**Product**
A three-unit CubeSat with deployable solar panels, and a ground stand to work on it.

**Who needs it**
A start-up makes thin-film solar cells. Satellite builders want orbital data before they buy, so its first samples must fly soon.

**Payload**
- Eight sample cells, 36 × 78 mm and 0.2 mm thick, on metal foil, with front and back open to space. Current and voltage are measured in orbit.
- Two self-powered wireless sun sensors, with bodies of 60 × 40 × 20 mm, one looking out of each end.

**Power and radio**
- Works in any attitude while sunlit; silence in eclipse is accepted. Tumbling must settle by itself.
- Everything runs on 2.4 W at 12 V.
- Uplink 435.55 MHz, downlink 145.90 MHz, usable in any attitude.

**Deployer and launch**
- 100.0 ±0.1 mm square, 340.5 ±0.3 mm long; hard-anodised rails 8.5 mm wide, with end faces at least 6.5 mm square.
- Folded parts stay within 83 mm between the rails and 6.5 mm above them.
- Electrically dead until it leaves the deployer.
- 3 g sine to 100 Hz and 4.7 g rms random; no resonance below 100 Hz.
- At most 3 kg without the stand.

**Panels**
- Each opens within 30 s of its command, at −20 °C, and stays open without play.
- No single failure may keep a panel shut.

**Electronics**
- Boards to the PC/104 outline and hole pattern.

**Ground stand**
- Feet at least 30 mm above the table; earthing by a 4 mm plug.
- One person can open every panel on it.

**Volume and cost**
- One satellite a year. A premium product: reliability comes before cost.

**Maker**
A small aerospace workshop with machining, sheet metal, welding, plastics, printing and electronics assembly, and outside suppliers for castings, mouldings, springs and coatings.

# The design

**Power from any side**

1. **No battery.** The brief accepts silence in eclipse. A battery would add charging, temperature limits and a part that ages, so the satellite lives on its cells alone.

2. **Four wings, opened 35°.** Cells fixed to the four sides give nothing with the sun on the long axis. Wings opened to 90° give nothing with the sun from the side. I hinge two wings at the top and the other two, on the remaining faces, at the bottom. At 35° their normals almost form a regular tetrahedron (35.3°). The worst sun then lights one wing at cos 35° = 0.82. A string of five cells gives 5 × 2.3 V × 0.38 A = 4.4 W, so 3.6 W remains before converter and heat losses. That leaves a third to lose.

**A wing that folds into 6.5 mm**

3. **Sheet and frame.** Each wing is 1.52 mm aluminium 5052, 65 mm wide, with a 1.9 mm frame at its tip. The frame holds two sample cells by their edges over a 67 × 74 mm opening, so both faces see space. A carbon laminate would be lighter, but the mass limit has room and the sheet can be laser cut here. From the tube outward: 3.4 gap, 1.52 sheet, 0.2 film, 0.3 cell. On a flat wing the interconnect loops top out at 5.8 mm.

**Opening and staying open**

4. **Springs, not motors.** A wing opens once, so a motor and gearbox would add failures for no use. Two torsion springs of 0.7 mm wire sit on each axle. Each gives 0.32 N mm per degree: 32 N mm folded (100° of wind) and 21 N mm open (65°). Friction and harness are estimated at 10 N mm, so either spring alone has twice what is needed. Both leaves are phosphor bronze and run dry on a 2.45 mm stainless axle, since grease is unwelcome in vacuum.

5. **Stop.** A heel on each knuckle lands on the end panel 2.4 to 3.2 mm from the axle. For an arrival estimated at 0.8 N m:
   - Heels: 0.8 N m / 2.8 mm = 286 N, over two faces of 5.5 mm² each, is 26 MPa.
   - Hinge screws: the axle lifts with the same 286 N, levered about the leaf's back edge. 286 × 12.5 / 3.8 = 940 N, or 314 N on each of three M2.5 screws, 93 MPa.

6. **Lock.** A straight pin in a hole needs clearance, which becomes play at the wing tip. Instead two sprung plungers with noses tapered 14° a side wedge on flanks of the knuckles and find their own depth.

**Holding for launch, then letting go**

7. **Melted line.** A latch would need an actuator and moving joints of its own. A braided polyethylene line crosses each folded wing 219 mm from the axle, with a spring pulling 8 N at each end. Rubber snubbers 100 and 325 mm from the axle brace the wing against the tube; I estimate a first mode of 190 Hz.

8. **Heaters.** The line lies on two 147 ohm resistors in parallel: 12² / 73.5 = 1.96 W. With 0.3 W of idling boards that is 2.26 W, so one release fires at a time with the radios off. A switch under the wing ends the heating as it opens.

**Eight antennas inside the outline**

9. **Sprung tapes.** A single dipole has blind directions. Four whips at each end, fed in 90° steps, cover them. Quarter waves are 514 mm at 145.90 MHz and 172 mm at 435.55 MHz; steel measuring tape is cut to 506 and 177 mm. Each tape coils in an acetal box that stands on the end board and fills a slot in the end panel. The coil throws the lid open once its own line melts.

**Body and boards**

10. **Two bent shells.** A milled frame would waste most of a billet. A closed square cannot easily be folded on a brake, so two U-shaped halves meet along the front and rear faces. Six splice plates and 24 flush rivets join them on a gauge. Their corners are the rails.

11. **End panels and stack.** Milled 6061 panels carry hinges, feet and sun sensors. They are 99.4 mm square, so that only hard-anodised surfaces touch the deployer's rails. Nine boards and a magnet carrier stand on four M3 rods, tied to the tube at 116 and 223 mm height by eight standoffs. A magnet and two hysteresis rods damp the tumble.

12. **Wiring.** Ten-way flat cable joins the boards through plug-in bus boards. Four coaxial lines run up the front. Each wing's leads enter through a 36 × 11.5 mm window to a 15-way plug, with four wires to each sample cell. A switch in one foot halts the converters in the deployer.

13. **Stand.** An aluminium ring, 246 mm across flats, carries four legs under the feet. Gravity on an upper wing, roughly 0.1 kg × 9.81 × 130 mm × sin 35° = 73 N mm, beats the springs' 42, so upper wings are raised by hand.

**Making one satellite a year**

No part earns a mould or die.
- Laser and brake: shells and radio shields; inside bends of one sheet thickness.
- Laser, then drilling in jigs: splice plates, wing sheets, tip frames, stand ring.
- Laser: films and copper bars.
- Milling: end panels, feet, leaves, rests, standoffs, sensor housings, antenna boxes with their covers and lids; internal corners take a cutter radius.
- Turning: axles, pins, spacers.
- Coiling: hinge, plunger and line springs.
- Nylon printing: harness saddles and window guards.
- Welding: stand legs to their pads.
- Bought: cells, tapes, resistors, switches, connectors, magnet, rods and screws.

**Assembly and service**

1. Wind the antennas into their boxes; screw the boxes to the two interface boards.
2. Fit feet, switch and rods to the bottom panel. Stack spacers, standoffs and boards, plugging cables on the way.
3. Plug on the bus, slide the riveted tube over and close the top panel.
4. Apply films; fit the sun sensors, rests, release boards and line springs.
5. Build and fit the hinges, plug in each wing while its window is clear, then screw it on.
6. Set the satellite on its stand.

Wings come off from outside. An antenna box needs the tube off. Cutting resistors are overloaded on purpose and are renewed after each test.

**Check against the brief**

- Sample cells and sun sensors: met in size (36 × 78 × 0.2 mm, with 36.3 mm of width drawn for each cell, and 60 × 40 × 20 mm), and both faces of the sample cells are open; measurement, and the antennas' shade on the sensors, to be tested.
- Any attitude: missed until the wings open, since folded cells give nothing with the sun on the long axis. After that, to be tested for shadows and hot cells. One dead wing leaves dark attitudes. The ends have no room for a string, so I ask the buyer whether, until the wings open, silence with the sun within about 41° of the long axis and no release within about 51° are acceptable. With a third lost, as allowed for the open wings, 4.4 W × 2/3 × sin 41° = 1.9 W feeds the boards and one radio, and 4.4 W × 2/3 × sin 51° = 2.3 W a release.
- 2.4 W at 12 V: not shown. Demand is 2.26 W at exactly 12 V, with the boards' 0.3 W still a guess, and passes 2.4 W above 12.4 V; the idle draw has to be measured and the converter's upper limit set to suit. Supply after losses to be tested.
- Settling of the tumble, and radio coverage: to be tested.
- Rails: 8.5 mm wide, met; 340.5 mm long over the feet as drawn, its ±0.3 mm still to be measured. Their ends are 7.9 mm across and hold a 6.5 mm square, met. Rounding at 3 mm would take 0.1 mm off each corner of that square, so feet and their recesses are rounded at 2.5 mm; the square's corner lies 1.5 × √2 = 2.1 mm from the centre of the face's 2.2 mm arc. ±0.1 mm on riveted sheet is tight and is to be measured.
- Folded outline: 79 mm wide over the hold-down, within 83 mm, met; bent over its snubbers a wing stands about 6.3 mm high at rest and 6.4 mm in vibration, both estimated, to be tested.
- Dead in the deployer: missed in part. The foot switch halts the converters, but the sun sensors have no switch and are silent only in the dark. Each needs one like the foot's at its own end, short-circuiting its cell while pressed; whether the deployer presses the top feet has to be checked.
- Launch loads and 100 Hz: to be tested.
- Mass: met, 2.2 kg of the 3 kg allowed.
- Open within 30 s at −20 °C: missed while all wings are folded and the sun is within about 51° of the long axis, which is part of my question to the buyer. Otherwise melting is estimated at about 7 s; to be tested in vacuum.
- No play: to be tested. The lock relies on friction at the tapered noses.
- No single failure: missed. One spring may break or one resistor fail open, but each release has a single current path, through two transistors in series. Each resistor must get its own transistors, leads and plug, one path working without the wing switch; nor may one fault in the 12 V supply, command or foot switch, which all releases share, stop both paths. The model that follows still lacks these separate paths and the sensors' switches, and can't be released before both are in it.
- PC/104: met; the nine stack boards are 95.89 × 90.17 mm, with the standard's four holes.
- Stand: met in height, with feet at 40 mm, and in opening, upper wings by hand. The 4 mm earth plug is there, but its path runs through the hard-anodised feet: their threads must stay bare, and the resistance to the tube be measured.
- Cost: not costed.

design.py (build123d, millimetres) builds the pieces and their assembly, and ends with product, the parts list, where each made piece names the folder of its shop programs. Its other words: bodies: what moves as one, the first standing still; joins: how the copies of a body hold; joints: a tree, each at 0 in the pose drawn; stops: copies that meet at the end of a range; followers: pushed along until they touch; springs: their two ends; cables: drawn only; order: each copy with the way it comes from, and how far; show: about six seconds of the product at work; bends: pressed aside as the other moves; yearly: how many are made in a year; spec: the ratings, loads, sizes and flows of such a product. Part 1 of 3:

FILE: design.py
"""A battery-free 3U CubeSat with four sprung solar wings and eight boxed tape antennas, on its ground stand."""

import math
from itertools import accumulate

from build123d import *


# ---------------------------------------------------------------- Body
SIDE, LENGTH, RAIL = 100, 340.5, 8.5  # CubeSat Design Specification, 3U
HALF = SIDE / 2
WALL = 1.52  # tube sheet, bent at a radius of one thickness
INNER = HALF - WALL
SEAM_GAP = 0.2  # the two shells meet along the middle of the front and rear faces
FOOT_H, FOOT_SUNK, FOOT_BREAK, CORNER_R = 6.75, 1, 0.3, 2.5  # leaves a full 6.5 square on each foot's end face
PANEL_T = 2.5
TUBE_FROM, TUBE_TO = FOOT_H + PANEL_T, LENGTH - FOOT_H - PANEL_T
PORT_X, PORT_Z, PORT_W, PORT_H, PORT_R = 4, 102, 36, 10, 1  # access port in the front face
SPLICE_W, SPLICE_L, SPLICE_T, SPLICE_FROM, SPLICE_PITCH = 16, 72, 0.91, 55, 100
SPLICE_ZS = [SPLICE_FROM + k * SPLICE_PITCH for k in range(3)]
RIVET_D, RIVET_HEAD, RIVET_X, RIVET_Z = 2, 3.6, 4, 30
RIVET_HOLE = RIVET_D + 0.2  # drilled in shells and plates; with the tube clamped on its gauge the drill is run through each pair again
FILM_T, FILM_W = 0.1, SIDE - 2 * RAIL
GOLD_FROM, GOLD_H = 182, 50

# Clearance holes, head diameters and pitches of the screws. Threads in metal are set with thread-locking compound; it stays off the
# plastic of the antenna boxes, whose screws are staked by their heads to the cover or board with a dab of epoxy.
CLEAR = {1.6: 1.8, 2: 2.4, 2.5: 2.9, 3: 3.2, 4: 4.5}
PITCH = {1.6: 0.35, 2: 0.4, 2.5: 0.45, 3: 0.5, 4: 0.7}
SINK_D = 4.5  # ISO 10642 M2
SNUG = 2.2  # close clearance for M2
LEAD_IN = 0.3

# ---------------------------------------------------------------- End panels; z = 0 is the outer face
SPIGOT = INNER - 0.1  # the tube is riveted on a gauge of the rail envelope, 100 +-0.1
PANEL_SIDE = SIDE - 0.6  # the bare panels stand back from the rails, so that only hard anodising touches the deployer
RIM_DEPTH, LUG_DEPTH, LUG_W, LUG_T, LUG_U = 4.8, 9.5, 7, 4.5, 26
LUG_SCREW_DEPTH, LUG_LEAD = 6.3, 1  # the chamfered lugs centre a panel in the tube before the spigot, the rods and the boxes enter
ROD_HOLE, ROD_FUNNEL = 3.4, 5  # in the top panel
PANEL_POCKETS, POCKET_R = [(88.8, 64), (77, 76)], 3.3
FOOT_AT = HALF - RAIL / 2
SLOT_L, SLOT_W, SLOT_R = 41.5, 10, 1.7
BOX_SPOTS = [(0, 17.5, 30.5), (90, 9.5, 37.5), (180, 17.5, 30.5), (270, 9.5, 37.5)]  # turn, along the side, out from the axis
# The separation switch takes the place of one foot's screw: its shoulder seats on the bottom panel, its nose holds the foot, and its plunger stands out of the foot's face.
SEP_D, SEP_PITCH, SEP_NOSE, SEP_HOLE, SEP_TAP, SEP_INSET = 4, 0.5, 8, 4.1, 5, 0.3
SEP_BODY_D, SEP_BODY_L, SEP_FLATS, SEP_FLATS_L, SEP_PIN_D, SEP_PIN_HOLE, SEP_PIN_IN = 5.4, 13, 4.5, 4, 1.5, 1.8, 4
SEP_PROUD, SEP_STROKE = 1.5, 3  # it makes after 0.5; pressed flush it has half its stroke in hand, and the foot takes the load
SEP_AT, SEP_IN_FOOT = (SEP_INSET - FOOT_AT, FOOT_AT - SEP_INSET), (SEP_INSET, -SEP_INSET)

# ---------------------------------------------------------------- Board stack, to PC/104
BOARD_X, BOARD_Y, BOARD_T, BOARD_R = 95.89, 90.17, 1.6, 2
RODS = [(42.865, 40.005), (42.865, -40.005), (-42.865, -36.195), (-42.865, 37.465)]
ROD_L, SPACER_D, WASHER_T = 326, 5, 0.5
CARRIER_T = 3
# The two standoffs of a side at each height are held square by a straightedge while the stack nuts are tightened.
STANDOFF_H, STANDOFF_BACK, STANDOFF_L, STANDOFF_SCREW, STANDOFF_LEAD = 10, 3.6, 13, 6, 0.8
STANDOFF_REACH = SPIGOT - RODS[0][0]
STANDOFF_TAP = Location((STANDOFF_REACH, -STANDOFF_SCREW, 0), (0, 90, 0))
# From the bottom panel up: what lies on the rods under each level, the level, and its thickness.
# Spacers are faced in matched sets of four, to suit the measured board that lies on them, so that every level stands within 0.1 of its height.
STACK = [([29], "Lower interface board", BOARD_T), ([29], "Measurement board", BOARD_T), ([23], "Power board", BOARD_T),
         ([14, STANDOFF_H, 5], "Radio board", BOARD_T), ([23], "Magnet carrier", CARRIER_T), ([23], "Radio board", BOARD_T),
         ([33], "Computer board", BOARD_T), ([5, STANDOFF_H, 5], "Combination board", BOARD_T), ([29], "Measurement board", BOARD_T),
         ([33], "Upper interface board", BOARD_T)]
TOPS = list(accumulate((sum(under) + t for under, _, t in STACK), initial=FOOT_H + RIM_DEPTH))
ON_RODS = [(length, top + sum(under[:k])) for top, (under, _, _) in zip(TOPS, STACK) for k, length in enumerate(under)]
STANDOFF_ZS = [z + STANDOFF_H / 2 for length, z in ON_RODS if length == STANDOFF_H]
LEVELS = [(name, top - t, top) for (_, name, t), top in zip(STACK, TOPS[1:])]  # name, underside, top
WIRED = [level for level in LEVELS if level[0] != "Magnet carrier"]
MAGNET_D, MAGNET_H, HOLDER_D, HOLDER_FLANGE, HOLDER_T, HOLDER_SCREW = 8, 15, 11, 22, 2, 8
HOLDER_BORE, HOLDER_VENT = MAGNET_D + 0.1, 3
DAMPER_W, DAMPER_L, DAMPERS = 2, 64, [((0, 28), 0), ((-36, -8), 90)]  # hysteresis rods
SHIELD_X, SHIELD_Y, SHIELD_H, SHIELD_T, SHIELD_GAP, SHIELD_AT = 36, 34, 8, 0.3, 1.2, (20, -5)

# System bus, along the rear side
PIN_PITCH, PIN_W, PIN_HOLE, PIN_OUT, HEADER_BACK, SOCKET_H = 2.54, 0.64, 1, 6, 2, 8.5  # 2.54 mm pin header and socket
BUS_X, BUS_Y, BUS_T, BUS_W, BUS_H, BUS_SHIFT = 18.5, 45.4, 0.8, 31, 12, 7.5
HEADER_Y = BUS_Y - SOCKET_H - PIN_PITCH - HEADER_BACK
RIBBON_X, RIBBON_W, RIBBON_T, RIBBON_END, DRAIN_X = 13, 12.7, 0.3, 4, 21.2  # from the socket's middle
FOLD_R, FOLD_UP = 2, 6.8  # a fold above each bus board gives 4.5 of slack, so that the sockets go on and off one by one
COAX_LANE, COAX_D, COAX_H, COAX_NOSE, COAX_BEND = -46.2, 1.8, 8, 7, 7
JACK_GRID, JACK_HOLE, JACK_LEG, JACK_TAIL = 2.54, 0.84, 0.7, 2.6  # MMCX through-hole jack
RADIO_COAX = [(-8, -32), (28, -32)]
UPPER_COAX, LOWER_COAX = [(-8, -21), (9, -21)], [(-8, -21), (14, -21)]  # their tails come out inside the ring of antenna boxes
SLEEVES, SLEEVE_D, SLEEVE_L = [(x, 248) for x, _ in UPPER_COAX] + [(-24, 92)], 2.2, 9  # an amber sleeve marks each upper line, and the loop of the lower one
PLUG_ENDS, PLUG_W, PLUG_H, PLUG_PITCH, PLUG_TAILS = 3, 3.2, 6, 1.25, 2.5  # PicoBlade
WING_PLUG_Y, WING_PLUG_U, RELEASE_PLUG_U = 43.8, 0.5, 15.2  # side by side, clear of the system bus, and as far out as the seam's rivets can pass
WING_WAYS, LINK_WAYS = (2, 2, 2, 1, 2, 2, 2, 1, 1), 12  # the ways that each lead of a wing takes in its plug, and those of a link cable
LINKS, LINK_LOOP, SEP_PLUG = [(-15, 6.5), (-15, 13)], 22, (-41.5, 26)  # one link cable a wing

# ---------------------------------------------------------------- Wing hinge; x along the axle, y inboard, z out of the end panel
OPEN = 35
AXIS_OUT, AXIS_UP = 0.5, 3
LEAF_W, LEAF_FRONT, LEAF_BACK, FORK_GAP = 58, 4.7, 12.5, 48.2
# The axle's shoulders stand proud of the lugs, so its nuts leave the fork alone; each thread runs out under a thick washer, and has no neck.
# The nuts take thread lock and 0.07 N m: 175 N, which is 120 MPa in the thread and 190 on the shoulder.
BORE, AXLE_D, AXLE_PROUD, AXLE_END, AXLE_WASHER_D, AXLE_WASHER_T, RUN_OUT = 2.5, 2.45, 0.15, 3.6, 4, 1.5, 0.9
AXLE_L = LEAF_W + 2 * AXLE_PROUD
LEAF_SCREWS, LEAF_SCREW_Y, LEAF_SINK_D, LEAF_SINK = (-14.5, 0, 14.5), 8.7, 5, 2.8
DOWELS, DOWEL_D, DOWEL_SLIP, DOWEL_L, DOWEL_DEPTH = (-25.5, 25.5), 2.5, 2.53, 6, 4.2  # they aim the wing between the rails
DOWEL_PRESS = 2.48  # the end panel's holes, which alone hold the ISO 2338 m6 dowels
KNUCKLE_R, KNUCKLE_FROM, KNUCKLE_TO = 2.9, 17, 24
BAR_FROM, BAR_TO, BAR_T, LEAF_FILLET = 3.4, 11, 2.5, 1.6
# Each knuckle carries a sector. With the wing open its heel lies on the end panel, and a plunger's tapered nose wedges on its flank, in a notch that is
# open along the axle and upward. One cut makes heel and flank. Folded, the knuckle is the leaf's highest point, 5.9 over the panel.
SECTOR_R, HEEL_FROM, NOTCH_FLOOR, NOTCH_R = 4.4, 2.4, 2.05, 0.85
# The nose stands 1.5 deep and finds its own depth: a flank 0.25 too high leaves 0.5 of it, and one 0.1 too low is still met. It holds by friction from 0.1 up.
# A forked strip in the necks of both tails draws the plungers back to fold the wing.
PLUNGER_X, PLUNGER_BORE, PLUNGER_FLOOR, PLUNGER_S, PLUNGER_PLAY = 20, 3, 11.4, 1.9, 0.03
NOSE_D, NOSE_L, NOSE_TAPER, NOSE_BREAK = 2.1, 1.9, 14, 0.15
NOSE_TIP = NOSE_D - 2 * NOSE_L * math.tan(math.radians(NOSE_TAPER))
COLLAR_L, STEM_D, TAIL_D, TAIL_HOLE, TAIL_END = 2, 2.1, 1.65, 1.7, 14.4
NECK_D, NECK_W, NECK_HEAD = 0.9, 0.8, 0.7
PUSH_D, PUSH_WIRE, PUSH_COILS, PUSH_FREE = 2.8, 0.25, 6, 6.2  # its spring: 1 N on the sector, 0.5 N locked
PUSH_L = PLUNGER_FLOOR - LEAF_FRONT - COLLAR_L
# Each spring is made PRELOAD degrees short of its coil with the wing open, and folding winds it further: 32 N mm folded, 21 open.
# Dry plungers, axle and harness drag 10 N mm, half of what one spring gives. Both turn the wing's 0.0025 kg m2 in 0.25 s, one alone in 0.4 s.
# On the ground the upper wings are lifted by hand until they lock.
COIL_R, COIL_WIRE, COIL_PITCH, COIL_FROM, COIL_LEG, PRELOAD = 1.9, 0.7, 0.85, 4.5, 8, 65
COIL_ANGLE = 11 * 360 + 90 - OPEN
COIL_L = COIL_PITCH * COIL_ANGLE / 360
LEG_HOLE, LEG_DEPTH, GROOVE_W, GROOVE_TO = 0.8, 4, 1.2, 9.2  # one leg stands in a hole of the body leaf, the other lies in an open groove
PLUNGER_HOLES = [Location((side * PLUNGER_X, LEAF_FRONT, 0), (90, 0, 0)) for side in (-1, 1)]
BODY_LEG_HOLES = [Location((side * COIL_FROM, LEAF_FRONT, COIL_R), (90, 0, 0)) for side in (-1, 1)]

# ---------------------------------------------------------------- Wing; u across, s from the axle to the tip
WING_W, WING_T, WING_FROM, WING_TO = 65, WALL, 3.5, 226
ROOT_SCREW, FRAME_SCREW = (20.5, 7.2), (28, 234)
ROOT_TAPS = [Location((side * ROOT_SCREW[0], -KNUCKLE_R, -ROOT_SCREW[1]), (90, 0, 0)) for side in (-1, 1)]
WINDOW_W, WINDOW_TO, WINDOW_R = 45, 241.5, 3
CELL_W, CELL_L, CELL_T, CELL_FROM, CELL_PITCH, CELLS = 64, 38.6, 0.3, 19, 39.6, 5
BED_T = 0.2  # insulating film with silicone adhesive on both faces, which takes up the cells' smaller expansion
CELL_Z = WING_T + BED_T
STRIP_T, BAR_W, BAR_L = 0.3, 62, 5  # the bus bars are cut from the thinnest copper sheet
BUS_BARS = (CELL_FROM - 1 - BAR_L / 2, CELL_FROM + CELLS * CELL_PITCH + BAR_L / 2)
TABS, TAB_W, TAB_L, DIODE_W, DIODE_L = (18, 24), 3.6, 1.5, 15, 4
FOIL_T, FOIL_UNDER, RELIEF_SPAN, RELIEF_H, FOIL_R = 0.025, 3, 0.6, 0.4, 0.15  # the interconnect's loop, and its leg under the cell
PHOTO_W, PHOTO_L, PHOTO_T, PHOTO_S = 22, 8.4, 0.6, 8.3
# Each bar has a lug that stands free of the film. The terminal's pin or the root's lead comes up through its hole, and is soldered on top, in the open.
BAR_LUG, BAR_LUG_W, BAR_LUG_HOLE, BAR_LUG_ROOM, ROOT_LUG_U = 3.7, 3, 1.1, 5, 16
TERMINAL_S = BUS_BARS[1] + BAR_LUG
WIRE_HOLES, WIRE_HOLE = [(ROOT_LUG_U, BUS_BARS[0] - BAR_LUG), (8, 11.8)], 1.4  # root of the string
TERMINAL_D, TERMINAL_HOLE, TERMINAL_PIN, TERMINAL_OUT, TERMINAL_UP = 2.5, 2.8, 1, 1.1, 0.4  # feed-through at the string's far end
FRAME_W, FRAME_T, FRAME_PEAK, FRAME_FROM, FRAME_TO, FRAME_EDGE = 74, 1.9, 214, 221, 327, 3.5
THIN_W, THIN_L, THIN_T, THIN_FROM = 36.5, 78, 0.2, 247
# A thin-film cell's foil is its positive pole and its face the negative; the face is reached by a tab. Silver-filled epoxy joins the tab to the face, and a lead to the foil.
FRONT_W, FRONT_T, FRONT_IN, FRONT_TAIL = 1.2, 0.05, 1.6, 3
TEMP_W, TEMP_L, TEMP_S = 64, 3, 244.2
TAPE_W = 4
LEAD_TAPE_W, LEAD_TAPE_L, LEAD_TAPES = 9, 6, [(27, 225), (28.5, 245.2)]
TIES, TIE_S, TIE_W, TIE_T = {-1: (-16, -22), 1: (12, 34)}, 208, 2.8, 0.35  # u and slant of the tie on each branch of the harness
TRUNK_U, SADDLES, SADDLE_W, SADDLE_L, SADDLE_H, WIRE_D, WIRE_PITCH, LANES = -7, (105, 146, 176), 11, 4, 2.6, 1, 1.1, 7

# Hold-down, on the tube's face under each wing
WING_GAP = AXIS_OUT + KNUCKLE_R
LINE_U, LINE_D, LINE_S = 32, 0.3, 219  # two notches straight over the guides keep the line on the bus bar, off the cover glass
REST_U, REST_W, REST_L, REST_T, REST_PAD, REST_SCREW = 31, 17, 6, 1.8, 5.6, 5.5
REST_S = LINE_S - REST_L / 2
GUIDE_D, GUIDE_H = 1, 1
GUIDE = Location((LINE_U - REST_U, 0, GUIDE_H), (90, 0, 0))
RELEASE_U, RELEASE_S, RELEASE_W, RELEASE_L, RELEASE_T = 29.5, 197, 19, 29, 1
RELEASE_SCREWS = [(-6.3, 11.2), (6.3, 11.2)]  # on the board
TACT_AT, TACT_W, TACT_BODY, TACT_H, TACT_BUTTON, TACT_TRAVEL = (-5.8, -7), 4.5, 2.1, 3.5, 2, 1.3  # the folded wing presses it in by 1.1
MELT_YS, RELEASE_PADS = (-3.9, -6.1), (-5, 3)  # cutting resistors and lead pads on the board
RELEASE_WAYS = (0.9, -0.9)  # the pads of the release plug's way 1 (+12V, toward the hinge) and way 2 (return), between which the leads lie side by side
# A cutting resistor is a small axial one of 0.02 J/K on 7 mm of steel-cored lead at each end, which keeps its heat out of the board.
MELT_OHMS, MELT_D, MELT_L, MELT_WIRE, MELT_SPAN, MELT_LEG, MELT_FOOT = 147, 1.7, 3.3, 0.4, 6.2, 6.7, 1.4
MELT_WINDOW, MELT_WINDOW_R = (11, 13), 1.5  # the tube is open under the cutting resistors, and draws no heat from them
# Two pairs of snubbers on the wing's back meet the tube before the rests do, so the line bends the folded wing over them: 4.8 N in the span, 1.7 N at the tip.
# That lifts its first mode to 190 Hz, clear of the 100 Hz sine band. In 4.7 g rms it moves by 0.13 at its peaks, and stands 6.4 over the rails at most.
SPAN_SNUBBER, SPAN_SNUBBER_D, SPAN_LIFT = (22, 100), 5, 0.5
TIP_SNUBBER, TIP_SNUBBER_D, TIP_LIFT = (34, 325), 3.5, 1
# The line is braided polyethylene (Dyneema), which melts at 150 C. It is tied with each spring drawn out by 3.5, to 8 N on each side;
# of these 16 N the snubbers take 5, and 14 g another 5.5.
TENSION_U, TENSION_S, TENSION_WIRE, TENSION_R, TENSION_PITCH, TENSION_TURNS = 34.3, 164, 0.5, 1.3, 0.55, 14
TENSION_EYE, TENSION_BEND, TENSION_NECK = 1.15, 1, 2.5
TENSION_L = TENSION_PITCH * TENSION_TURNS
ANCHOR = (TENSION_EYE - TENSION_BEND, TENSION_BEND + TENSION_NECK)  # middle of the eye that is screwed down
ENTRY_U, ENTRY_S, ENTRY_W, ENTRY_L, ENTRY_R = 3.8, 34.5, 36, 11.5, 2.2  # window through which the plugs of the wing and its release are put in
GUARD_PLAY, GUARD_WALL, GUARD_LIP, GUARD_T = 0.25, 1.2, 1.25, 1
LOOP_U, LOOP_S, TURN_S, CORE_D = 24, 46, 21, 0.8  # where the harness leaves the wing and turns along the hinge; the release leads

# ---------------------------------------------------------------- Antenna box; x along it, y up from its board, z through it
BOX_L, BOX_T, BOX_BACK, COVER_T = 41, 8, 1.6, 1
BOX_H = LENGTH - FOOT_H - LEVELS[-1][2]
BOX_SHOULDER, BOX_TOP_FROM, BOX_TOP_TO = 28.6, -18.9, 18.3
BOX_SEAT, BOX_RELIEF = 16, 0.4  # above its seat the box's end falls away from the hot part of its board
TAPE_R, TAPE_Y, TAPE_WIDE, TAPE_T, TAPE_PITCH, CANT, TAPE_ROOT = 13.5, 15.8, 6, 0.1, 0.45, 35, 12.5
CAMBER, CAMBER_FROM = 0.5, 5  # the coil is pressed flat; once straight the tape takes its camber again, and stands upright to 770
TAPE_START = (-TAPE_R * math.cos(math.radians(CANT)), TAPE_Y + TAPE_R * math.sin(math.radians(CANT)))
TAPE_FRAME = Pos(*TAPE_START) * Rot(0, 0, -CANT)
# The feed pin pinches the cambered root against a flat wall at CANT, on which it lies for 3.5 to each side, and is soldered to it.
FEED_D, FEED_BACK, FEED_PINCH, ROOT_ROOM, ROOT_ROOM_R = 2, 9, 0.2, 2.8, 1.3
# The feed lead is soldered round the turret of a socket while that is loose. The socket then plugs onto the pin's tail, so no iron comes near the box.
FEED_TAIL, FEED_TAIL_D, SOCKET_D, SOCKET_L, SOCKET_GAP, TURRET_D, TURRET_L, TURRET_HEAD = 2.6, 1, 2, 2.8, 0.3, 1, 1, 0.3
PIN_SEAT, PIN_END, PIN_FLOAT = 1.5, 1.45, 0.1  # both pins of a box are caught by their shoulders between its back and its cover
VHF_TURNS, UHF_TURNS = 6.5, 2  # quarter waves at 146 and 435 MHz
FEED_AT = tuple((TAPE_FRAME * Pos(CAMBER + TAPE_T + FEED_D / 2 - FEED_PINCH, -FEED_BACK)).position)[:2]
TAPE_SWING = 70  # takes the coil out of its box
LID_T, LID_W, LID_R, LID_TIP, LID_PIN_D, LID_OPEN = 1.5, 6.1, 1.8, 20, 1.9, 130
LID_PIN = (-16.8, BOX_H - LID_R)
LID_EYE, LID_EYE_D, LID_BORE = 19, 0.8, 2
LID_EYE_AT = Location((LID_EYE, BOX_H, LID_W / 2), (-90, 0, 0))
COVER_SCREWS, MOUNT_X, MOUNT_DEPTH = [(-17.6, 9), (17.6, 9), (18.4, 25.5), (-17.8, 25)], 17.5, 5.2
BOX_BOARD_L, BOX_BOARD_T, BOX_BOARD_FROM, BOX_BOARD_SCREW = 25, 0.8, 3.5, 13
MOUNT_TAPS = [Location((x, 0, BOX_T / 2), (90, 0, 0)) for x in (-MOUNT_X, MOUNT_X)]
BOARD_TAP, BOARD_TAP_DEPTH = Location((BOX_L / 2, BOX_BOARD_SCREW, (BOX_T + COVER_T) / 2), (0, 90, 0)), 4
BOX_MELT_YS, BOX_PADS_Y = (20.3, 18.1), 6.2  # cutting resistors and lead pads on the box board
BOX_PLUG_GAP, BOX_PLUG_Z, FEED_PAD_GAP, PAD_PITCH = 4.5, 3, 6, 2.4  # plug and feed pad on the interface board, from the box

# ---------------------------------------------------------------- Sun sensor; z = 0 under its flange
SENSOR_L, SENSOR_W, SENSOR_H, FLANGE_T = 60, 40, 20, 2
CASE_L, CASE_W, CASE_CORNER, SENSOR_BOARD_T = 56, 38, 9, 1.2  # the part inside the tube
CASE_H = SENSOR_H - FLANGE_T - SENSOR_BOARD_T
SENSOR_SCREWS = [(-26.5, -16.5), (-26.5, 16.5), (26.5, -16.5)]
CASE_POCKET, CASE_TAP, CASE_SCREWS = (44, 29, 13), 5, [(x, y) for x in (-25, 25) for y in (-6, 6)]
EYE_X, EYE_W, EYE_H, EYE_ROOM, EYE_WINDOW = -16.5, 12, 2.5, 15, 6
SUN_CELL_FROM, SUN_CELL_L, SUN_CELL_W, SUN_CELL_CROP, SUN_CELL_LEAD = -5, 34, 39, 13, (0, 11)
EYE_LEADS = [(-1.3, 1.3), (1.3, 1.3), (1.3, -1.3), (-1.3, -1.3), (0, 0)]  # four quadrants and their common lead, on the board
BUSH_D, BUSH_BORE, BUSH_HOLE, CASE_ROOF = 3, 2, 3.1, CASE_POCKET[2] - CASE_H  # the leads pass the case's roof in bushes
PATCH_L, PATCH_W = 22, 24
SUN_TAB_TO, SUN_TAB_W, SUN_LUG_W, SUN_TAB_LEAD, TAB_HOLE = 10, 1.6, 2.2, (-6.5, 17), 1.6  # the cell's front contact, and the hole beside the cell through which its lead goes in
TAB_BUSH_D, TAB_BUSH_BORE, NICHE_W, NICHE_TO = 1.5, 0.7, 4.2, 18  # the lead runs down a niche in the case's wall

# ---------------------------------------------------------------- Ground stand
STAND_H = 40
RING_OUT, RING_W, RING_T = 123, 10, 12.7
PAD_L, PAD_W, PAD_T, PAD_SCREW = 42, 16, 6.35, 13.5
PAD_HOLES = [((PAD_W - RING_W) / 2, y) for y in (-PAD_SCREW, PAD_SCREW)]
LEG_T, LEG_FROM, LEG_KNEE, LEG_DEPTH_OF_ARM = 9.53, 59.5, 88, 9
LEG_SCREW = Location((FOOT_AT * math.sqrt(2), STAND_H, LEG_T / 2), (-90, 0, 0))
EARTH_AT, EARTH_TURN, EARTH_D, EARTH_L, BANANA_L, BANANA_W, BANANA_D = (75, 20), -65, 9, 26, 28, 11, 4

# ---------------------------------------------------------------- Frames
UP = (Align.CENTER, Align.CENTER, Align.MIN)
DOWN = (Align.CENTER, Align.CENTER, Align.MAX)
ENDS = [Pos(0, 0, LENGTH - FOOT_H), Pos(0, 0, FOOT_H) * Rot(0, 0, 90) * Rot(0, 180, 0)]  # top, bottom
WING_NAMES = ["front", "rear", "right", "left"]
LEAF_FRAMES = [Rot(0, 0, turn) * Pos(0, -HALF - AXIS_OUT, AXIS_UP) for turn in (0, 180)]
HINGES = [end * leaf for end in ENDS for leaf in LEAF_FRAMES]
FACES = [hinge * Pos(0, AXIS_OUT) * Rot(90, 0, 0) for hinge in HINGES]  # x = u, y = -s, z out of the tube
WING_LEAVES = [hinge * Rot(-OPEN, 0, 0) for hinge in HINGES]
WINGS = [leaf * Pos(0, -KNUCKLE_R) * Rot(90, 0, 0) for leaf in WING_LEAVES]  # x = u, y = -s, z = 0 on the substrate's back
BOX_FRAMES = [Rot(0, 0, turn) * Pos(along, (BOX_T + COVER_T) / 2 - out, -BOX_H) * Rot(90, 0, 0) for turn, along, out in BOX_SPOTS]
BOXES = [end * box for end in ENDS for box in BOX_FRAMES]
CORNERS = [(x * FOOT_AT, y * FOOT_AT) for x, y in ((1, 1), (1, -1), (-1, -1), (-1, 1))]
*SCREWED_CORNERS, SWITCH_CORNER = CORNERS  # of the bottom panel
LUG_FRAMES = [Rot(0, 0, turn) * Pos(u, -HALF, -LUG_SCREW_DEPTH) * Rot(90, 0, 0) for turn in (0, 90, 180, 270) for u in (-LUG_U, LUG_U)]
STANDOFFS = [Pos(x, y, z) * turn for z in STANDOFF_ZS for (x, y), turn in zip(RODS, (Rot(0, 0, 0), Rot(180, 0, 0), Rot(0, 0, 180), Rot(0, 180, 0)))]
SPLICES = [Rot(0, 0, turn) * Pos(0, -INNER + SPLICE_T, z) * Rot(90, 0, 0) for turn in (0, 180) for z in SPLICE_ZS]
RIVET_SPOTS = [(x, y) for x in (-RIVET_X, RIVET_X) for y in (-RIVET_Z, RIVET_Z)]
RESTS = [Pos(REST_U, -REST_S), Pos(-REST_U, -REST_S) * Rot(0, 0, 180)]
RELEASE = Pos(RELEASE_U, -RELEASE_S)
RELEASE_CUTTERS, BOX_CUTTERS = ([Pos(x, y) * Rot(0, 0, turn) for y, turn in zip(ys, (0, 180))] for x, ys in ((LINE_U - RELEASE_U, MELT_YS), (0, BOX_MELT_YS)))
TENSIONS = [Pos(u, -TENSION_S) for u in (TENSION_U, -TENSION_U)]

# What passes through the tube's wall; each frame lies on the outer face with z outward
TUBE_SCREWS = [end * lug for end in ENDS for lug in LUG_FRAMES] + [block * Pos(HALF - RODS[0][0], -STANDOFF_SCREW) * Rot(0, 90, 0) for block in STANDOFFS]
TUBE_RIVETS = [splice * Pos(x, y, SPLICE_T + WALL) for splice in SPLICES for x, y in RIVET_SPOTS]
REST_TAPS = [face * rest * Pos(u, 0) for face in FACES for rest in RESTS for u in (-REST_SCREW, REST_SCREW)]
RELEASE_TAPS = [face * RELEASE * Pos(*at) for face in FACES for at in RELEASE_SCREWS]
TENSION_TAPS = [face * spring * Pos(*ANCHOR) for face in FACES for spring in TENSIONS]
ENTRIES = [face * Pos(ENTRY_U, -ENTRY_S) for face in FACES]
MELT_WINDOWS = [face * RELEASE * Pos(LINE_U - RELEASE_U, sum(MELT_YS) / 2) for face in FACES]


def xy(place):
    return place.position.X, place.position.Y


def rods_on(end):
    """Where the four rods meet that end panel."""
    return [xy(end.inverse() * Pos(x, y)) for x, y in RODS]


def on_side(frames, side):
    return [frame for frame in frames if frame.position.X * side > 0]


def mount_holes(end):
    """Where the antenna boxes of that end are screwed to their interface board."""
    return [xy(end * box * Pos(x, 0, BOX_T / 2)) for box in BOX_FRAMES for x in (-MOUNT_X, MOUNT_X)]


def plug_ways(ways):
    """Where the ways of a plug lie, from its middle."""
    return [((ways - 1) / 2 - n) * PLUG_PITCH for n in range(ways)]


def jack_legs():
    return [(0, 0)] + [(x * JACK_GRID / 2, y * JACK_GRID / 2) for x in (-1, 1) for y in (-1, 1)]


def pin_grid():
    return [((n - 2) * PIN_PITCH, (k - 0.5) * PIN_PITCH) for n in range(5) for k in (1, 0)]


# ================================================================ Structure
def shell(side):
    """Half of the tube: one side face and half of the front and rear faces."""
    with BuildPart() as part:
        with BuildSketch(Plane.XY.offset(TUBE_FROM)):
            RectangleRounded(SIDE, SIDE, 2 * WALL)
            RectangleRounded(2 * INNER, 2 * INNER, WALL, mode=Mode.SUBTRACT)
            with Locations((-side * HALF, 0)):
                Rectangle(SIDE + SEAM_GAP, 2 * SIDE, mode=Mode.SUBTRACT)
        extrude(amount=TUBE_TO - TUBE_FROM)
        with BuildSketch(Plane.XZ.offset(HALF)):
            with Locations((PORT_X, PORT_Z)):
                RectangleRounded(PORT_W, PORT_H, PORT_R)
        extrude(amount=-WALL, mode=Mode.SUBTRACT)
        with Locations(*on_side(TUBE_SCREWS, side)):
            CounterSinkHole(CLEAR[2] / 2, SINK_D / 2, WALL, 90)
        with Locations(*on_side(TUBE_RIVETS, side)):
            CounterSinkHole(RIVET_HOLE / 2, RIVET_HEAD / 2, WALL, 90)
        with Locations(*on_side(REST_TAPS + RELEASE_TAPS + TENSION_TAPS, side)):
            Hole(0.8, WALL)  # M1.6, four threads deep
        with BuildSketch(*[Plane(entry) for entry in ENTRIES]):
            RectangleRounded(ENTRY_W, ENTRY_L, ENTRY_R)
        extrude(amount=-WALL, mode=Mode.SUBTRACT)
        with BuildSketch(*[Plane(window) for window in on_side(MELT_WINDOWS, side)]):
            RectangleRounded(*MELT_WINDOW, MELT_WINDOW_R)
        extrude(amount=-WALL, mode=Mode.SUBTRACT)
    return part.part


def make_right_shell():
    return shell(1)


def make_left_shell():
    return shell(-1)


def make_lead_guard():
    """Lines the window of a wing's plug; the leads bend over its rounded lip."""
    width, length, radius = ENTRY_W - 2 * GUARD_PLAY, ENTRY_L - 2 * GUARD_PLAY, ENTRY_R - GUARD_PLAY
    with BuildPart() as part:
        with BuildSketch():
            RectangleRounded(ENTRY_W + 2 * GUARD_LIP, ENTRY_L + 2 * GUARD_LIP, ENTRY_R + GUARD_LIP)
        extrude(amount=GUARD_T)
        with BuildSketch():
            RectangleRounded(width, length, radius)
        extrude(amount=-WALL)
        with BuildSketch():
            RectangleRounded(width - 2 * GUARD_WALL, length - 2 * GUARD_WALL, radius - GUARD_WALL)
        extrude(amount=WALL, both=True, mode=Mode.SUBTRACT)
        fillet(part.faces().sort_by(Axis.Z)[-1].inner_wires()[0].edges(), 0.7)
    return part.part


def make_splice_plate():
    with BuildPart() as part:
        with BuildSketch():
            RectangleRounded(SPLICE_W, SPLICE_L, 2)
            with Locations(*RIVET_SPOTS):
                Circle(RIVET_HOLE / 2, mode=Mode.SUBTRACT)
        extrude(amount=SPLICE_T)
    return part.part


def case_outline(grow=0):
    """The sun sensor's case, seen from above."""
    with BuildSketch() as sketch:
        Rectangle(CASE_L + 2 * grow, CASE_W + 2 * grow)
        chamfer(sketch.vertices(), CASE_CORNER)
        fillet(sketch.vertices(), 3.5)
    return sketch.sketch


def slot_frames():
    return [Rot(0, 0, turn) * Pos(along, -out) for turn, along, out in BOX_SPOTS]


def under_leaves(xs):
    return [xy(leaf * Pos(x, LEAF_SCREW_Y)) for leaf in LEAF_FRAMES for x in xs]


def end_panel(end, rod_d, foot_screws, switch):
    with BuildPart() as part:
        with BuildSketch():
            RectangleRounded(PANEL_SIDE, PANEL_SIDE, CORNER_R)
        extrude(amount=-PANEL_T)
        with BuildSketch(Plane.XY.offset(-PANEL_T)) as rim:  # the spigot that enters the tube
            RectangleRounded(2 * SPIGOT, 2 * SPIGOT, 2)
            for size in PANEL_POCKETS:
                RectangleRounded(*size, POCKET_R, mode=Mode.SUBTRACT)
        extrude(amount=PANEL_T - RIM_DEPTH)
        with BuildSketch(Plane.XY.offset(-PANEL_T)):
            with PolarLocations(SPIGOT - LUG_T / 2, 4):
                with Locations((0, -LUG_U), (0, LUG_U)):
                    Rectangle(LUG_T, LUG_W)
            add(rim.sketch_local, mode=Mode.INTERSECT)
        extrude(amount=PANEL_T - LUG_DEPTH)
        tips = part.edges().group_by(Axis.Z)[0]
        chamfer([edge for edge in tips if max(abs(edge.center().X), abs(edge.center().Y)) > SPIGOT - 0.01], LUG_LEAD)
        with BuildSketch():  # recesses that locate the feet
            with Locations(*[(x + math.copysign(RAIL / 2 - 0.05, x), y + math.copysign(RAIL / 2 - 0.05, y)) for x, y in CORNERS]):
                RectangleRounded(2 * RAIL, 2 * RAIL, CORNER_R)
        extrude(amount=-FOOT_SUNK, mode=Mode.SUBTRACT)
        with BuildSketch():
            add(case_outline(0.3))
            with Locations(*slot_frames()):
                RectangleRounded(SLOT_L, SLOT_W, SLOT_R)
        extrude(amount=-LUG_DEPTH, mode=Mode.SUBTRACT)
        for spots, d in ((foot_screws, CLEAR[2.5]), (rods_on(end), rod_d), (under_leaves(LEAF_SCREWS), 2.5), (under_leaves(DOWELS), DOWEL_PRESS), (SENSOR_SCREWS, 2), (switch, SEP_HOLE)):
            if spots:
                with Locations(*spots):
                    Hole(d / 2, RIM_DEPTH)
        if rod_d == ROD_HOLE:
            with Locations(*[Location((x, y, -RIM_DEPTH), (180, 0, 0)) for x, y in rods_on(end)]):
                CounterSinkHole(ROD_HOLE / 2, ROD_FUNNEL / 2, RIM_DEPTH, 90)
        with Locations(*LUG_FRAMES):
            Hole(1, HALF - SPIGOT + LUG_T)  # M2
    return part.part


def make_top_panel():
    return end_panel(ENDS[0], ROD_HOLE, CORNERS, [])


def make_bottom_panel():
    return end_panel(ENDS[1], 3, SCREWED_CORNERS, [SEP_AT])


def foot():
    with BuildPart() as part:
        with BuildSketch():
            RectangleRounded(RAIL, RAIL, CORNER_R)
        extrude(amount=FOOT_H + FOOT_SUNK)
        chamfer(part.faces().sort_by(Axis.Z)[-1].edges(), FOOT_BREAK)
    return part.part


def make_rail_foot():
    with BuildPart() as part:
        add(foot())
        Hole(2.5 / 2)  # M2.5, for the panel's screw and the stand's
    return part.part


def make_switch_foot():
    with BuildPart() as part:
        add(foot())
        with Locations(Location((*SEP_IN_FOOT, 0), (180, 0, 0))):
            CounterBoreHole(SEP_PIN_HOLE / 2, SEP_D / 2, SEP_TAP)  # M4 x 0.5
    return part.part


def make_spacer(length):
    with BuildPart() as part:
        Cylinder(SPACER_D / 2, length, align=UP)
        Hole(CLEAR[3] / 2)
    return part.part


def make_spacer_5():
    return make_spacer(5)


def make_spacer_14():
    return make_spacer(14)


def make_spacer_23():
    return make_spacer(23)


def make_spacer_29():
    return make_spacer(29)


def make_spacer_33():
    return make_spacer(33)


def make_standoff():
    """Ties a rod to the tube's side face."""
    with BuildPart() as part:
        with BuildSketch():
            with Locations(((STANDOFF_REACH - STANDOFF_BACK) / 2, STANDOFF_BACK - STANDOFF_L / 2)):
                RectangleRounded(STANDOFF_REACH + STANDOFF_BACK, STANDOFF_L, 1)
            Circle(CLEAR[3] / 2, mode=Mode.SUBTRACT)
        extrude(amount=STANDOFF_H / 2, both=True)
        chamfer([edge for face in part.faces().filter_by(Axis.Z) for edge in face.outer_wire().edges()], STANDOFF_LEAD)
        with Locations(STANDOFF_TAP):
            Hole(1, STANDOFF_REACH + STANDOFF_BACK)  # M2
    return part.part


def face_film(k):
    """Mirror film between the rails, cut away round the hold-down, the plug's window and the screws."""
    screws = [FACES[k].inverse() * screw for screw in TUBE_SCREWS]
    start, end = AXIS_UP + PANEL_T + 0.5, AXIS_UP + PANEL_T + TUBE_TO - TUBE_FROM - 0.5
    rest_to, edge = REST_S + REST_L / 2 + 0.5, FILM_W / 2 + 1
    windows = [(RELEASE_U - RELEASE_W / 2 - 0.5, RELEASE_S - RELEASE_L / 2 - 0.5, 1), (TENSION_U - 3, TENSION_S - 7, 1),
               (REST_U - REST_W / 2 - 0.5, REST_S - REST_L / 2 - 0.5, -1), (TENSION_U - 3, TENSION_S - 7, -1)]
    with BuildPart() as part:
        with BuildSketch():
            with Locations((0, -(start + end) / 2)):
                Rectangle(FILM_W, end - start)
            for u, s, side in windows:
                with Locations((side * (u + edge) / 2, -(s + rest_to) / 2)):
                    Rectangle(edge - u, rest_to - s, mode=Mode.SUBTRACT)
            with Locations((ENTRY_U, -ENTRY_S)):
                RectangleRounded(ENTRY_W + 2 * GUARD_LIP + 1, ENTRY_L + 2 * GUARD_LIP + 1, ENTRY_R + GUARD_LIP, mode=Mode.SUBTRACT)
            with Locations(*[xy(screw) for screw in screws if abs(screw.position.Z) < WALL]):
                RectangleRounded(6, 9, 1, mode=Mode.SUBTRACT)
            if k == 0:
                with Locations(xy(FACES[0].inverse() * Pos(PORT_X, -HALF, PORT_Z))):
                    RectangleRounded(PORT_W, PORT_H, PORT_R, mode=Mode.SUBTRACT)
        extrude(amount=FILM_T)
    return part.part


def make_front_film():
    return face_film(0)


def make_rear_film():
    return face_film(1)


def make_right_film():
    return face_film(2)


def make_left_film():
    return face_film(3)


def make_gold_film():
    with BuildPart() as part:
        Box(FILM_W, GOLD_H, FILM_T, align=UP)
    return part.part


def make_end_film():
    with BuildPart() as part:
        with BuildSketch():
            Rectangle(SIDE - 1, SIDE - 1)
            with Locations(*[(math.copysign(HALF, x), math.copysign(HALF, y)) for x, y in CORNERS]):  # feet and rod ends
                Rectangle(21, 32, mode=Mode.SUBTRACT)
            with Locations(*[(0, side * HALF) for side in (-1, 1)]):  # hinges
                Rectangle(SIDE, 2 * LEAF_BACK, mode=Mode.SUBTRACT)
            Rectangle(SENSOR_L + 0.6, SENSOR_W + 0.6, mode=Mode.SUBTRACT)
            with Locations(*slot_frames()):
                RectangleRounded(SLOT_L + 0.6, SLOT_W + 0.2, SLOT_R, mode=Mode.SUBTRACT)
        extrude(amount=FILM_T)
    return part.part


# ================================================================ Boards and what lies between them
def stack_board(holes=(), jacks=()):
    with BuildPart() as part:
        with BuildSketch():
            RectangleRounded(BOARD_X, BOARD_Y, BOARD_R)
            with Locations(*RODS):
                Circle(CLEAR[3] / 2, mode=Mode.SUBTRACT)
            with Locations(*[(BUS_X + x, HEADER_Y - PIN_PITCH / 2 + y) for x, y in pin_grid()]):
                Circle(PIN_HOLE / 2, mode=Mode.SUBTRACT)
            for hole in holes:
                with Locations(hole):
                    Circle(SNUG / 2, mode=Mode.SUBTRACT)
            for jack in jacks:
                with Locations(jack), Locations(*jack_legs()):
                    Circle(JACK_HOLE / 2, mode=Mode.SUBTRACT)
        extrude(amount=BOARD_T)
    return part.part


def make_upper_interface_board():
    return stack_board(mount_holes(ENDS[0]), UPPER_COAX)


def make_lower_interface_board():
    return stack_board(mount_holes(ENDS[1]), LOWER_COAX)


def make_measurement_board():
    return stack_board()


def make_power_board():
    return stack_board()


def make_radio_board():
    return stack_board(jacks=RADIO_COAX)


def make_computer_board():
    return stack_board()


def make_combination_board():
    return stack_board()


def make_bus_board():
    """One plug of the system bus; its origin is the middle of its socket."""
    with BuildPart() as part:
        with BuildSketch():
            with Locations((BUS_SHIFT, 0)):
                RectangleRounded(BUS_W, BUS_H, 1)
            with Locations(*pin_grid()):
                Circle(PIN_HOLE / 2, mode=Mode.SUBTRACT)
        extrude(amount=BUS_T)
    return part.part


def make_radio_shield():
    """A can of five sides, folded from one blank, with open corners."""
    with BuildPart() as part:
        for plane, across, along in ((Plane.XZ, SHIELD_X, SHIELD_Y), (Plane.YZ, SHIELD_Y, SHIELD_X)):
            with BuildSketch(plane):
                RectangleRounded(across, 2 * SHIELD_H, 2 * SHIELD_T)
                RectangleRounded(across - 2 * SHIELD_T, 2 * (SHIELD_H - SHIELD_T), SHIELD_T, mode=Mode.SUBTRACT)
                Rectangle(across, SHIELD_H, align=(Align.CENTER, Align.MAX), mode=Mode.SUBTRACT)
            extrude(amount=along / 2 - SHIELD_GAP, both=True)
    return part.part


def make_magnet_carrier():
    with BuildPart() as part:
        with BuildSketch():
            RectangleRounded(BOARD_X, BOARD_Y, BOARD_R)
            with Locations(*RODS):
                Circle(CLEAR[3] / 2, mode=Mode.SUBTRACT)
            with Locations((-HOLDER_SCREW, 0), (HOLDER_SCREW, 0)):
                Circle(CLEAR[2.5] / 2, mode=Mode.SUBTRACT)
        extrude(amount=CARRIER_T)
        with BuildSketch(Plane.XY.offset(CARRIER_T)):
            with Locations(*[Location(at, turn) for at, turn in DAMPERS]):
                SlotCenterToCenter(DAMPER_L, DAMPER_W + 0.5)
        extrude(amount=-CARRIER_T / 2, mode=Mode.SUBTRACT)
    return part.part


def make_magnet_holder():
    """A flanged cup that shuts the bonded magnet in, upright on its carrier."""
    with BuildPart() as part:
        Cylinder(HOLDER_FLANGE / 2, HOLDER_T, align=UP)
        Cylinder(HOLDER_D / 2, MAGNET_H + HOLDER_T, align=UP)
        Cylinder(HOLDER_BORE / 2, MAGNET_H, align=UP, mode=Mode.SUBTRACT)
        Hole(HOLDER_VENT / 2)
        with Locations((-HOLDER_SCREW, 0), (HOLDER_SCREW, 0)):
            Hole(CLEAR[2.5] / 2)
    return part.part


# ================================================================ Hinge
def make_body_leaf():
    with BuildPart() as part:
        with BuildSketch(Plane.YZ):
            Circle(AXIS_UP)
            Rectangle(LEAF_BACK, 2 * AXIS_UP, align=(Align.MIN, Align.CENTER))
            Circle(BORE / 2, mode=Mode.SUBTRACT)
        extrude(amount=LEAF_W / 2, both=True)
        with BuildSketch() as fork:
            with Locations((0, LEAF_FRONT)):
                Rectangle(FORK_GAP, 10, align=(Align.CENTER, Align.MAX))
            with Locations(*[(side * (FORK_GAP / 2 - 0.85), LEAF_FRONT) for side in (-1, 1)]):  # corner reliefs
                Circle(0.85)
        extrude(fork.sketch, amount=AXIS_UP, both=True, mode=Mode.SUBTRACT)
        with Locations(*[(x, LEAF_SCREW_Y, AXIS_UP) for x in LEAF_SCREWS]):
            CounterBoreHole(CLEAR[2.5] / 2, LEAF_SINK_D / 2, LEAF_SINK)
        with Locations(*[Location((x, LEAF_SCREW_Y, -AXIS_UP), (180, 0, 0)) for x in DOWELS]):
            Hole(DOWEL_SLIP / 2, DOWEL_DEPTH)
        with Locations(*PLUNGER_HOLES):
            CounterBoreHole(TAIL_HOLE / 2, PLUNGER_BORE / 2, PLUNGER_FLOOR - LEAF_FRONT, LEAF_BACK)
        with Locations(*BODY_LEG_HOLES):
            Hole(LEG_HOLE / 2, LEG_DEPTH)
        with Locations(*bore_mouths(LEAF_W / 2)):
            CounterSinkHole(BORE / 2, BORE / 2 + LEAD_IN, 1, 90)
    return part.part


def bore_mouths(x):
    return [Location((side * x, 0, 0), (0, side * 90, 0)) for side in (-1, 1)]


def notch_corners():
    """From the knuckle down the notch's floor, and out along the flank on which the plunger's nose lies, to the sector's rim."""
    nose, inward = Vector(LEAF_FRONT, -NOSE_D / 2), Vector(-1, 0).rotate(Axis.Z, -NOSE_TAPER)
    to_rim = -nose.dot(inward) - math.sqrt(SECTOR_R**2 - nose.cross(inward).length ** 2)
    corners = Vector(NOTCH_FLOOR, math.sqrt(KNUCKLE_R**2 - NOTCH_FLOOR**2)), nose + inward * ((NOTCH_FLOOR - LEAF_FRONT) / inward.X), nose + inward * to_rim
    return [corner.rotate(Axis.Z, OPEN) for corner in corners]

def knuckle_outline():
    """The wing leaf seen along the axle: its bar, its knuckle, and the sector with the heel that stops it and the flank that locks it."""
    heel, toe = (Vector(y, -AXIS_UP).rotate(Axis.Z, OPEN) for y in (HEEL_FROM, math.sqrt(SECTOR_R**2 - AXIS_UP**2)))
    high, root, rim = notch_corners()
    low = heel.normalized().rotate(Axis.Z, -math.degrees(math.acos(KNUCKLE_R / heel.length))) * KNUCKLE_R
    inside = BAR_T - KNUCKLE_R
    neck = (inside, -math.sqrt(KNUCKLE_R**2 - inside**2))
    with BuildSketch() as sketch:
        with BuildLine():
            Polyline(neck, (inside, -BAR_TO), (-KNUCKLE_R, -BAR_TO), (-KNUCKLE_R, 0))
            RadiusArc((-KNUCKLE_R, 0), high, KNUCKLE_R)
            Polyline(high, root, rim)
            RadiusArc(rim, toe, SECTOR_R)
            Polyline(toe, heel, low)
            RadiusArc(low, neck, KNUCKLE_R)
        make_face()
        for corner, radius in ((neck, LEAF_FILLET), (root, NOTCH_R)):
            fillet(sketch.vertices().sort_by_distance(corner)[0], radius)
    return sketch.sketch


def make_wing_leaf():
    with BuildPart() as part:
        with BuildSketch(Plane.YZ):
            add(knuckle_outline())
            Circle(BORE / 2, mode=Mode.SUBTRACT)
        extrude(amount=KNUCKLE_TO, both=True)
        chamfer([edge for face in part.faces().filter_by(Axis.X) for edge in face.edges()], LEAD_IN)
        with BuildSketch(Plane.XZ):  # room for the springs
            with Locations((0, -BAR_FROM)):
                RectangleRounded(2 * KNUCKLE_FROM, 12, LEAF_FILLET, align=(Align.CENTER, Align.MIN))
        extrude(amount=5, both=True, mode=Mode.SUBTRACT)
        with Locations(*ROOT_TAPS):
            Hole(1, BAR_T + 1)  # M2
        with BuildSketch(Plane.XZ.offset(COIL_R + COIL_WIRE / 2)):  # grooves of the springs' legs
            with Locations(*pair(COIL_FROM + COIL_L, GROOVE_TO / 2)):
                SlotOverall(GROOVE_TO, GROOVE_W, rotation=90)
        extrude(amount=-KNUCKLE_R, mode=Mode.SUBTRACT)
    return part.part


def make_plunger_pin():
    """z = 0 is the face of its collar, and the nose points to +z."""
    stop, end = LEAF_FRONT - PLUNGER_FLOOR + PLUNGER_S, LEAF_FRONT - TAIL_END
    with BuildPart() as part:
        Cone(NOSE_D / 2, NOSE_TIP / 2, NOSE_L, align=UP)
        chamfer(part.edges().sort_by(Axis.Z)[-1], NOSE_BREAK)
        for d, z in ((PLUNGER_BORE - PLUNGER_PLAY, -COLLAR_L), (STEM_D, stop), (TAIL_D, end + NECK_HEAD + NECK_W), (NECK_D, end)):
            Cylinder(d / 2, -z, align=DOWN)
        with Locations((0, 0, end)):
            Cylinder(TAIL_D / 2, NECK_HEAD, align=UP)
    return part.part


def make_plunger_spring():
    return make_ring(PUSH_D, PUSH_D - 2 * PUSH_WIRE, PUSH_L)


def make_axle():
    with BuildPart() as part:
        Cylinder(AXLE_D / 2, AXLE_L)
        Cylinder(1, AXLE_L + 2 * AXLE_END)  # M2
        ends = part.edges().filter_by(GeomType.CIRCLE).sort_by(Axis.Z)
        chamfer([ends[0], ends[-1]], 0.25)
    return part.part


def torsion_spring(hand):
    """Wound about z; the leg at z = 0 sits in the body leaf, the other in the wing leaf."""
    with BuildPart() as part:
        with BuildLine() as path:
            Helix(COIL_PITCH, COIL_L, COIL_R)
        with BuildSketch(Plane((COIL_R, 0, 0), z_dir=(0, -1, 0))) as wire:
            Circle(COIL_WIRE / 2)
        sweep(wire.sketch, path.line, is_frenet=True)
        for end in part.faces().filter_by(GeomType.PLANE):
            extrude(end, amount=COIL_LEG)
        if hand < 0:
            mirror(part.part, about=Plane.XY, mode=Mode.REPLACE)
    return part.part


def make_right_spring():
    return torsion_spring(1)


def make_left_spring():
    return torsion_spring(-1)


# ================================================================ Wing
def wing_window():
    with BuildSketch() as sketch:
        with Locations((0, -(WING_TO + WINDOW_TO) / 2)):
            RectangleRounded(WINDOW_W, WINDOW_TO - WING_TO, WINDOW_R)
    return sketch.sketch


def pair(u, s):
    return [(-u, -s), (u, -s)]


def make_substrate():
    with BuildPart() as part:
        with BuildSketch():
            with Locations((0, -(WING_FROM + WINDOW_TO) / 2)):
                RectangleRounded(WING_W, WINDOW_TO - WING_FROM, 1)
            with Locations((0, -WINDOW_TO)):
                RectangleRounded(WINDOW_W, 2 * (WINDOW_TO - WING_TO), WINDOW_R, mode=Mode.SUBTRACT)
            with Locations(*[(u, -s) for u, s in WIRE_HOLES], *pair(WING_W / 2, LINE_S)):
                Circle(WIRE_HOLE / 2, mode=Mode.SUBTRACT)
            with Locations((0, -TERMINAL_S)):
                Circle(TERMINAL_HOLE / 2, mode=Mode.SUBTRACT)
        extrude(amount=WING_T)
        with Locations(*[(x, y, WING_T) for x, y in pair(*ROOT_SCREW) + pair(*FRAME_SCREW)]):  # the cones centre the wing, and keep the heads inside the deployer's envelope
            CounterSinkHole(CLEAR[2] / 2, SINK_D / 2, WING_T, 90)
    return part.part


def make_cell_film():
    start, end = BUS_BARS[0] - BAR_L / 2 - 0.5, BUS_BARS[1] + BAR_L / 2 + 0.5
    with BuildPart() as part:
        with BuildSketch():
            with Locations((0, -(start + end) / 2)):
                Rectangle(CELL_W, end - start)
            with Locations((0, -PHOTO_S)):
                Rectangle(PHOTO_W + 1, PHOTO_L + 1)
            root, photocell = [(u, -s) for u, s in WIRE_HOLES]
            with Locations(photocell, *pair(WING_W / 2, LINE_S)):
                Circle(WIRE_HOLE / 2, mode=Mode.SUBTRACT)
            with Locations(root, (0, -TERMINAL_S)):
                Circle(BAR_LUG_ROOM / 2, mode=Mode.SUBTRACT)
        extrude(amount=BED_T)
    return part.part


def make_tip_frame():
    """Holds the two thin-film cells by their edges, open on both sides."""
    edge = FRAME_W / 2
    with BuildPart() as part:
        with BuildSketch() as outline:
            Polygon((edge, -FRAME_FROM), (12, -FRAME_FROM), (0, -FRAME_PEAK + 1), (-12, -FRAME_FROM), (-edge, -FRAME_FROM), (-edge, -FRAME_TO), (edge, -FRAME_TO), align=None)
            fillet(outline.vertices(), 1.5)
            with Locations((0, -FRAME_TO), *pair(edge - 1.5, FRAME_TO - 0.5)):  # lugs for the bonding jig
                Circle(1.5)
            add(wing_window(), mode=Mode.SUBTRACT)
            with Locations((0, -THIN_FROM - THIN_L / 2)):
                RectangleRounded(FRAME_W - 2 * FRAME_EDGE, THIN_L - 4, 2, mode=Mode.SUBTRACT)
            with Locations((0, -TERMINAL_S)):
                Circle(TERMINAL_HOLE / 2, mode=Mode.SUBTRACT)
            with Locations(*pair(*FRAME_SCREW)):
                Circle(1, mode=Mode.SUBTRACT)  # M2
        extrude(amount=FRAME_T)
    return part.part


def bar(lug_x, lug_y):
    with BuildPart() as part:
        with BuildSketch():
            Rectangle(BAR_W, BAR_L)
            SlotCenterPoint((lug_x, lug_y / 2), (lug_x, lug_y), BAR_LUG_W)
            with Locations((lug_x, lug_y)):
                Circle(BAR_LUG_HOLE / 2, mode=Mode.SUBTRACT)
        extrude(amount=STRIP_T)
    return part.part


def make_bus_bar():
    return bar(0, -BAR_LUG)


def make_root_bar():
    return bar(ROOT_LUG_U, BAR_LUG)


def make_contact_tape():
    with BuildPart() as part:
        Box(TAPE_W, THIN_L - 4, FILM_T, align=UP)
    return part.part


def make_rail_tape():
    with BuildPart() as part:
        Box(FRAME_EDGE, THIN_L - 4, FILM_T, align=UP)
    return part.part


def make_lead_tape():
    with BuildPart() as part:
        Box(LEAD_TAPE_W, LEAD_TAPE_L, FILM_T, align=UP)
    return part.part


def make_saddle():
    """Holds the harness flat on the wing's back."""
    with BuildPart() as part:
        with BuildSketch(Plane.XZ) as outline:
            Rectangle(SADDLE_W, SADDLE_H, align=(Align.CENTER, Align.MIN))
            fillet(outline.vertices().group_by(Axis.Y)[-1], 1.2)
            Rectangle(LANES * WIRE_PITCH + 0.2, WIRE_D + 0.3, align=(Align.CENTER, Align.MIN), mode=Mode.SUBTRACT)
        extrude(amount=SADDLE_L / 2, both=True)
    return part.part


# ================================================================ Hold-down
def make_wing_rest():
    """The folded wing lies on its pad, and the line turns through its guide hole."""
    with BuildPart() as part:
        with BuildSketch():
            RectangleRounded(REST_W, REST_L, 1)
        extrude(amount=REST_T)
        Box(REST_PAD, REST_L, WING_GAP, align=UP)
        with Locations((-REST_SCREW, 0), (REST_SCREW, 0)):
            Hole(CLEAR[1.6] / 2)
        with Locations(GUIDE):
            Hole(GUIDE_D / 2)
    return part.part


def make_release_board():
    with BuildPart() as part:
        with BuildSketch():
            RectangleRounded(RELEASE_W, RELEASE_L, 1)
            with Locations(*RELEASE_SCREWS):
                Circle(CLEAR[1.6] / 2, mode=Mode.SUBTRACT)
        extrude(amount=RELEASE_T)
    return part.part


def make_line_spring():
    """A tension spring with a flat eye at each end: one is screwed down, the line is tied to the other."""
    level = TENSION_WIRE / 2
    coil = Plane((0, 0, level + TENSION_R), x_dir=(0, 0, -1), z_dir=(0, -1, 0)) * Helix(TENSION_PITCH, TENSION_L, TENSION_R)
    with BuildLine(Plane.XY.offset(level)) as anchor:
        JernArc((0, 0), (-1, 0), TENSION_BEND, -90)
        Line((-TENSION_BEND, TENSION_BEND), (-TENSION_BEND, ANCHOR[1]))
        JernArc((-TENSION_BEND, ANCHOR[1]), (0, 1), TENSION_EYE, -270)
    with BuildLine(Plane.XY.offset(level)) as hook:
        JernArc((0, -TENSION_L), (1, 0), TENSION_BEND, -90)
        Line((TENSION_BEND, -TENSION_L - TENSION_BEND), (TENSION_BEND, -TENSION_L - ANCHOR[1]))
        JernArc((TENSION_BEND, -TENSION_L - ANCHOR[1]), (0, -1), TENSION_BEND, -270)
    with BuildPart() as part:
        for y, path in ((0, coil), (0, anchor.line), (-TENSION_L, hook.line)):
            with BuildSketch(Plane((0, y, level), z_dir=(1, 0, 0))) as wire:
                Circle(TENSION_WIRE / 2)
            sweep(wire.sketch, path, is_frenet=path is coil)
    return part.part


# ================================================================ Antenna box
def box_outline():
    with BuildSketch() as sketch:
        Polygon((-BOX_L / 2, 0), (BOX_L / 2, 0), (BOX_L / 2, BOX_SEAT), (BOX_L / 2 - BOX_RELIEF, BOX_SHOULDER), (BOX_TOP_TO, BOX_H - LID_T), (BOX_TOP_TO, BOX_H),
                (BOX_TOP_FROM, BOX_H), (-BOX_L / 2, BOX_SHOULDER - 2), align=None)
    return sketch.sketch
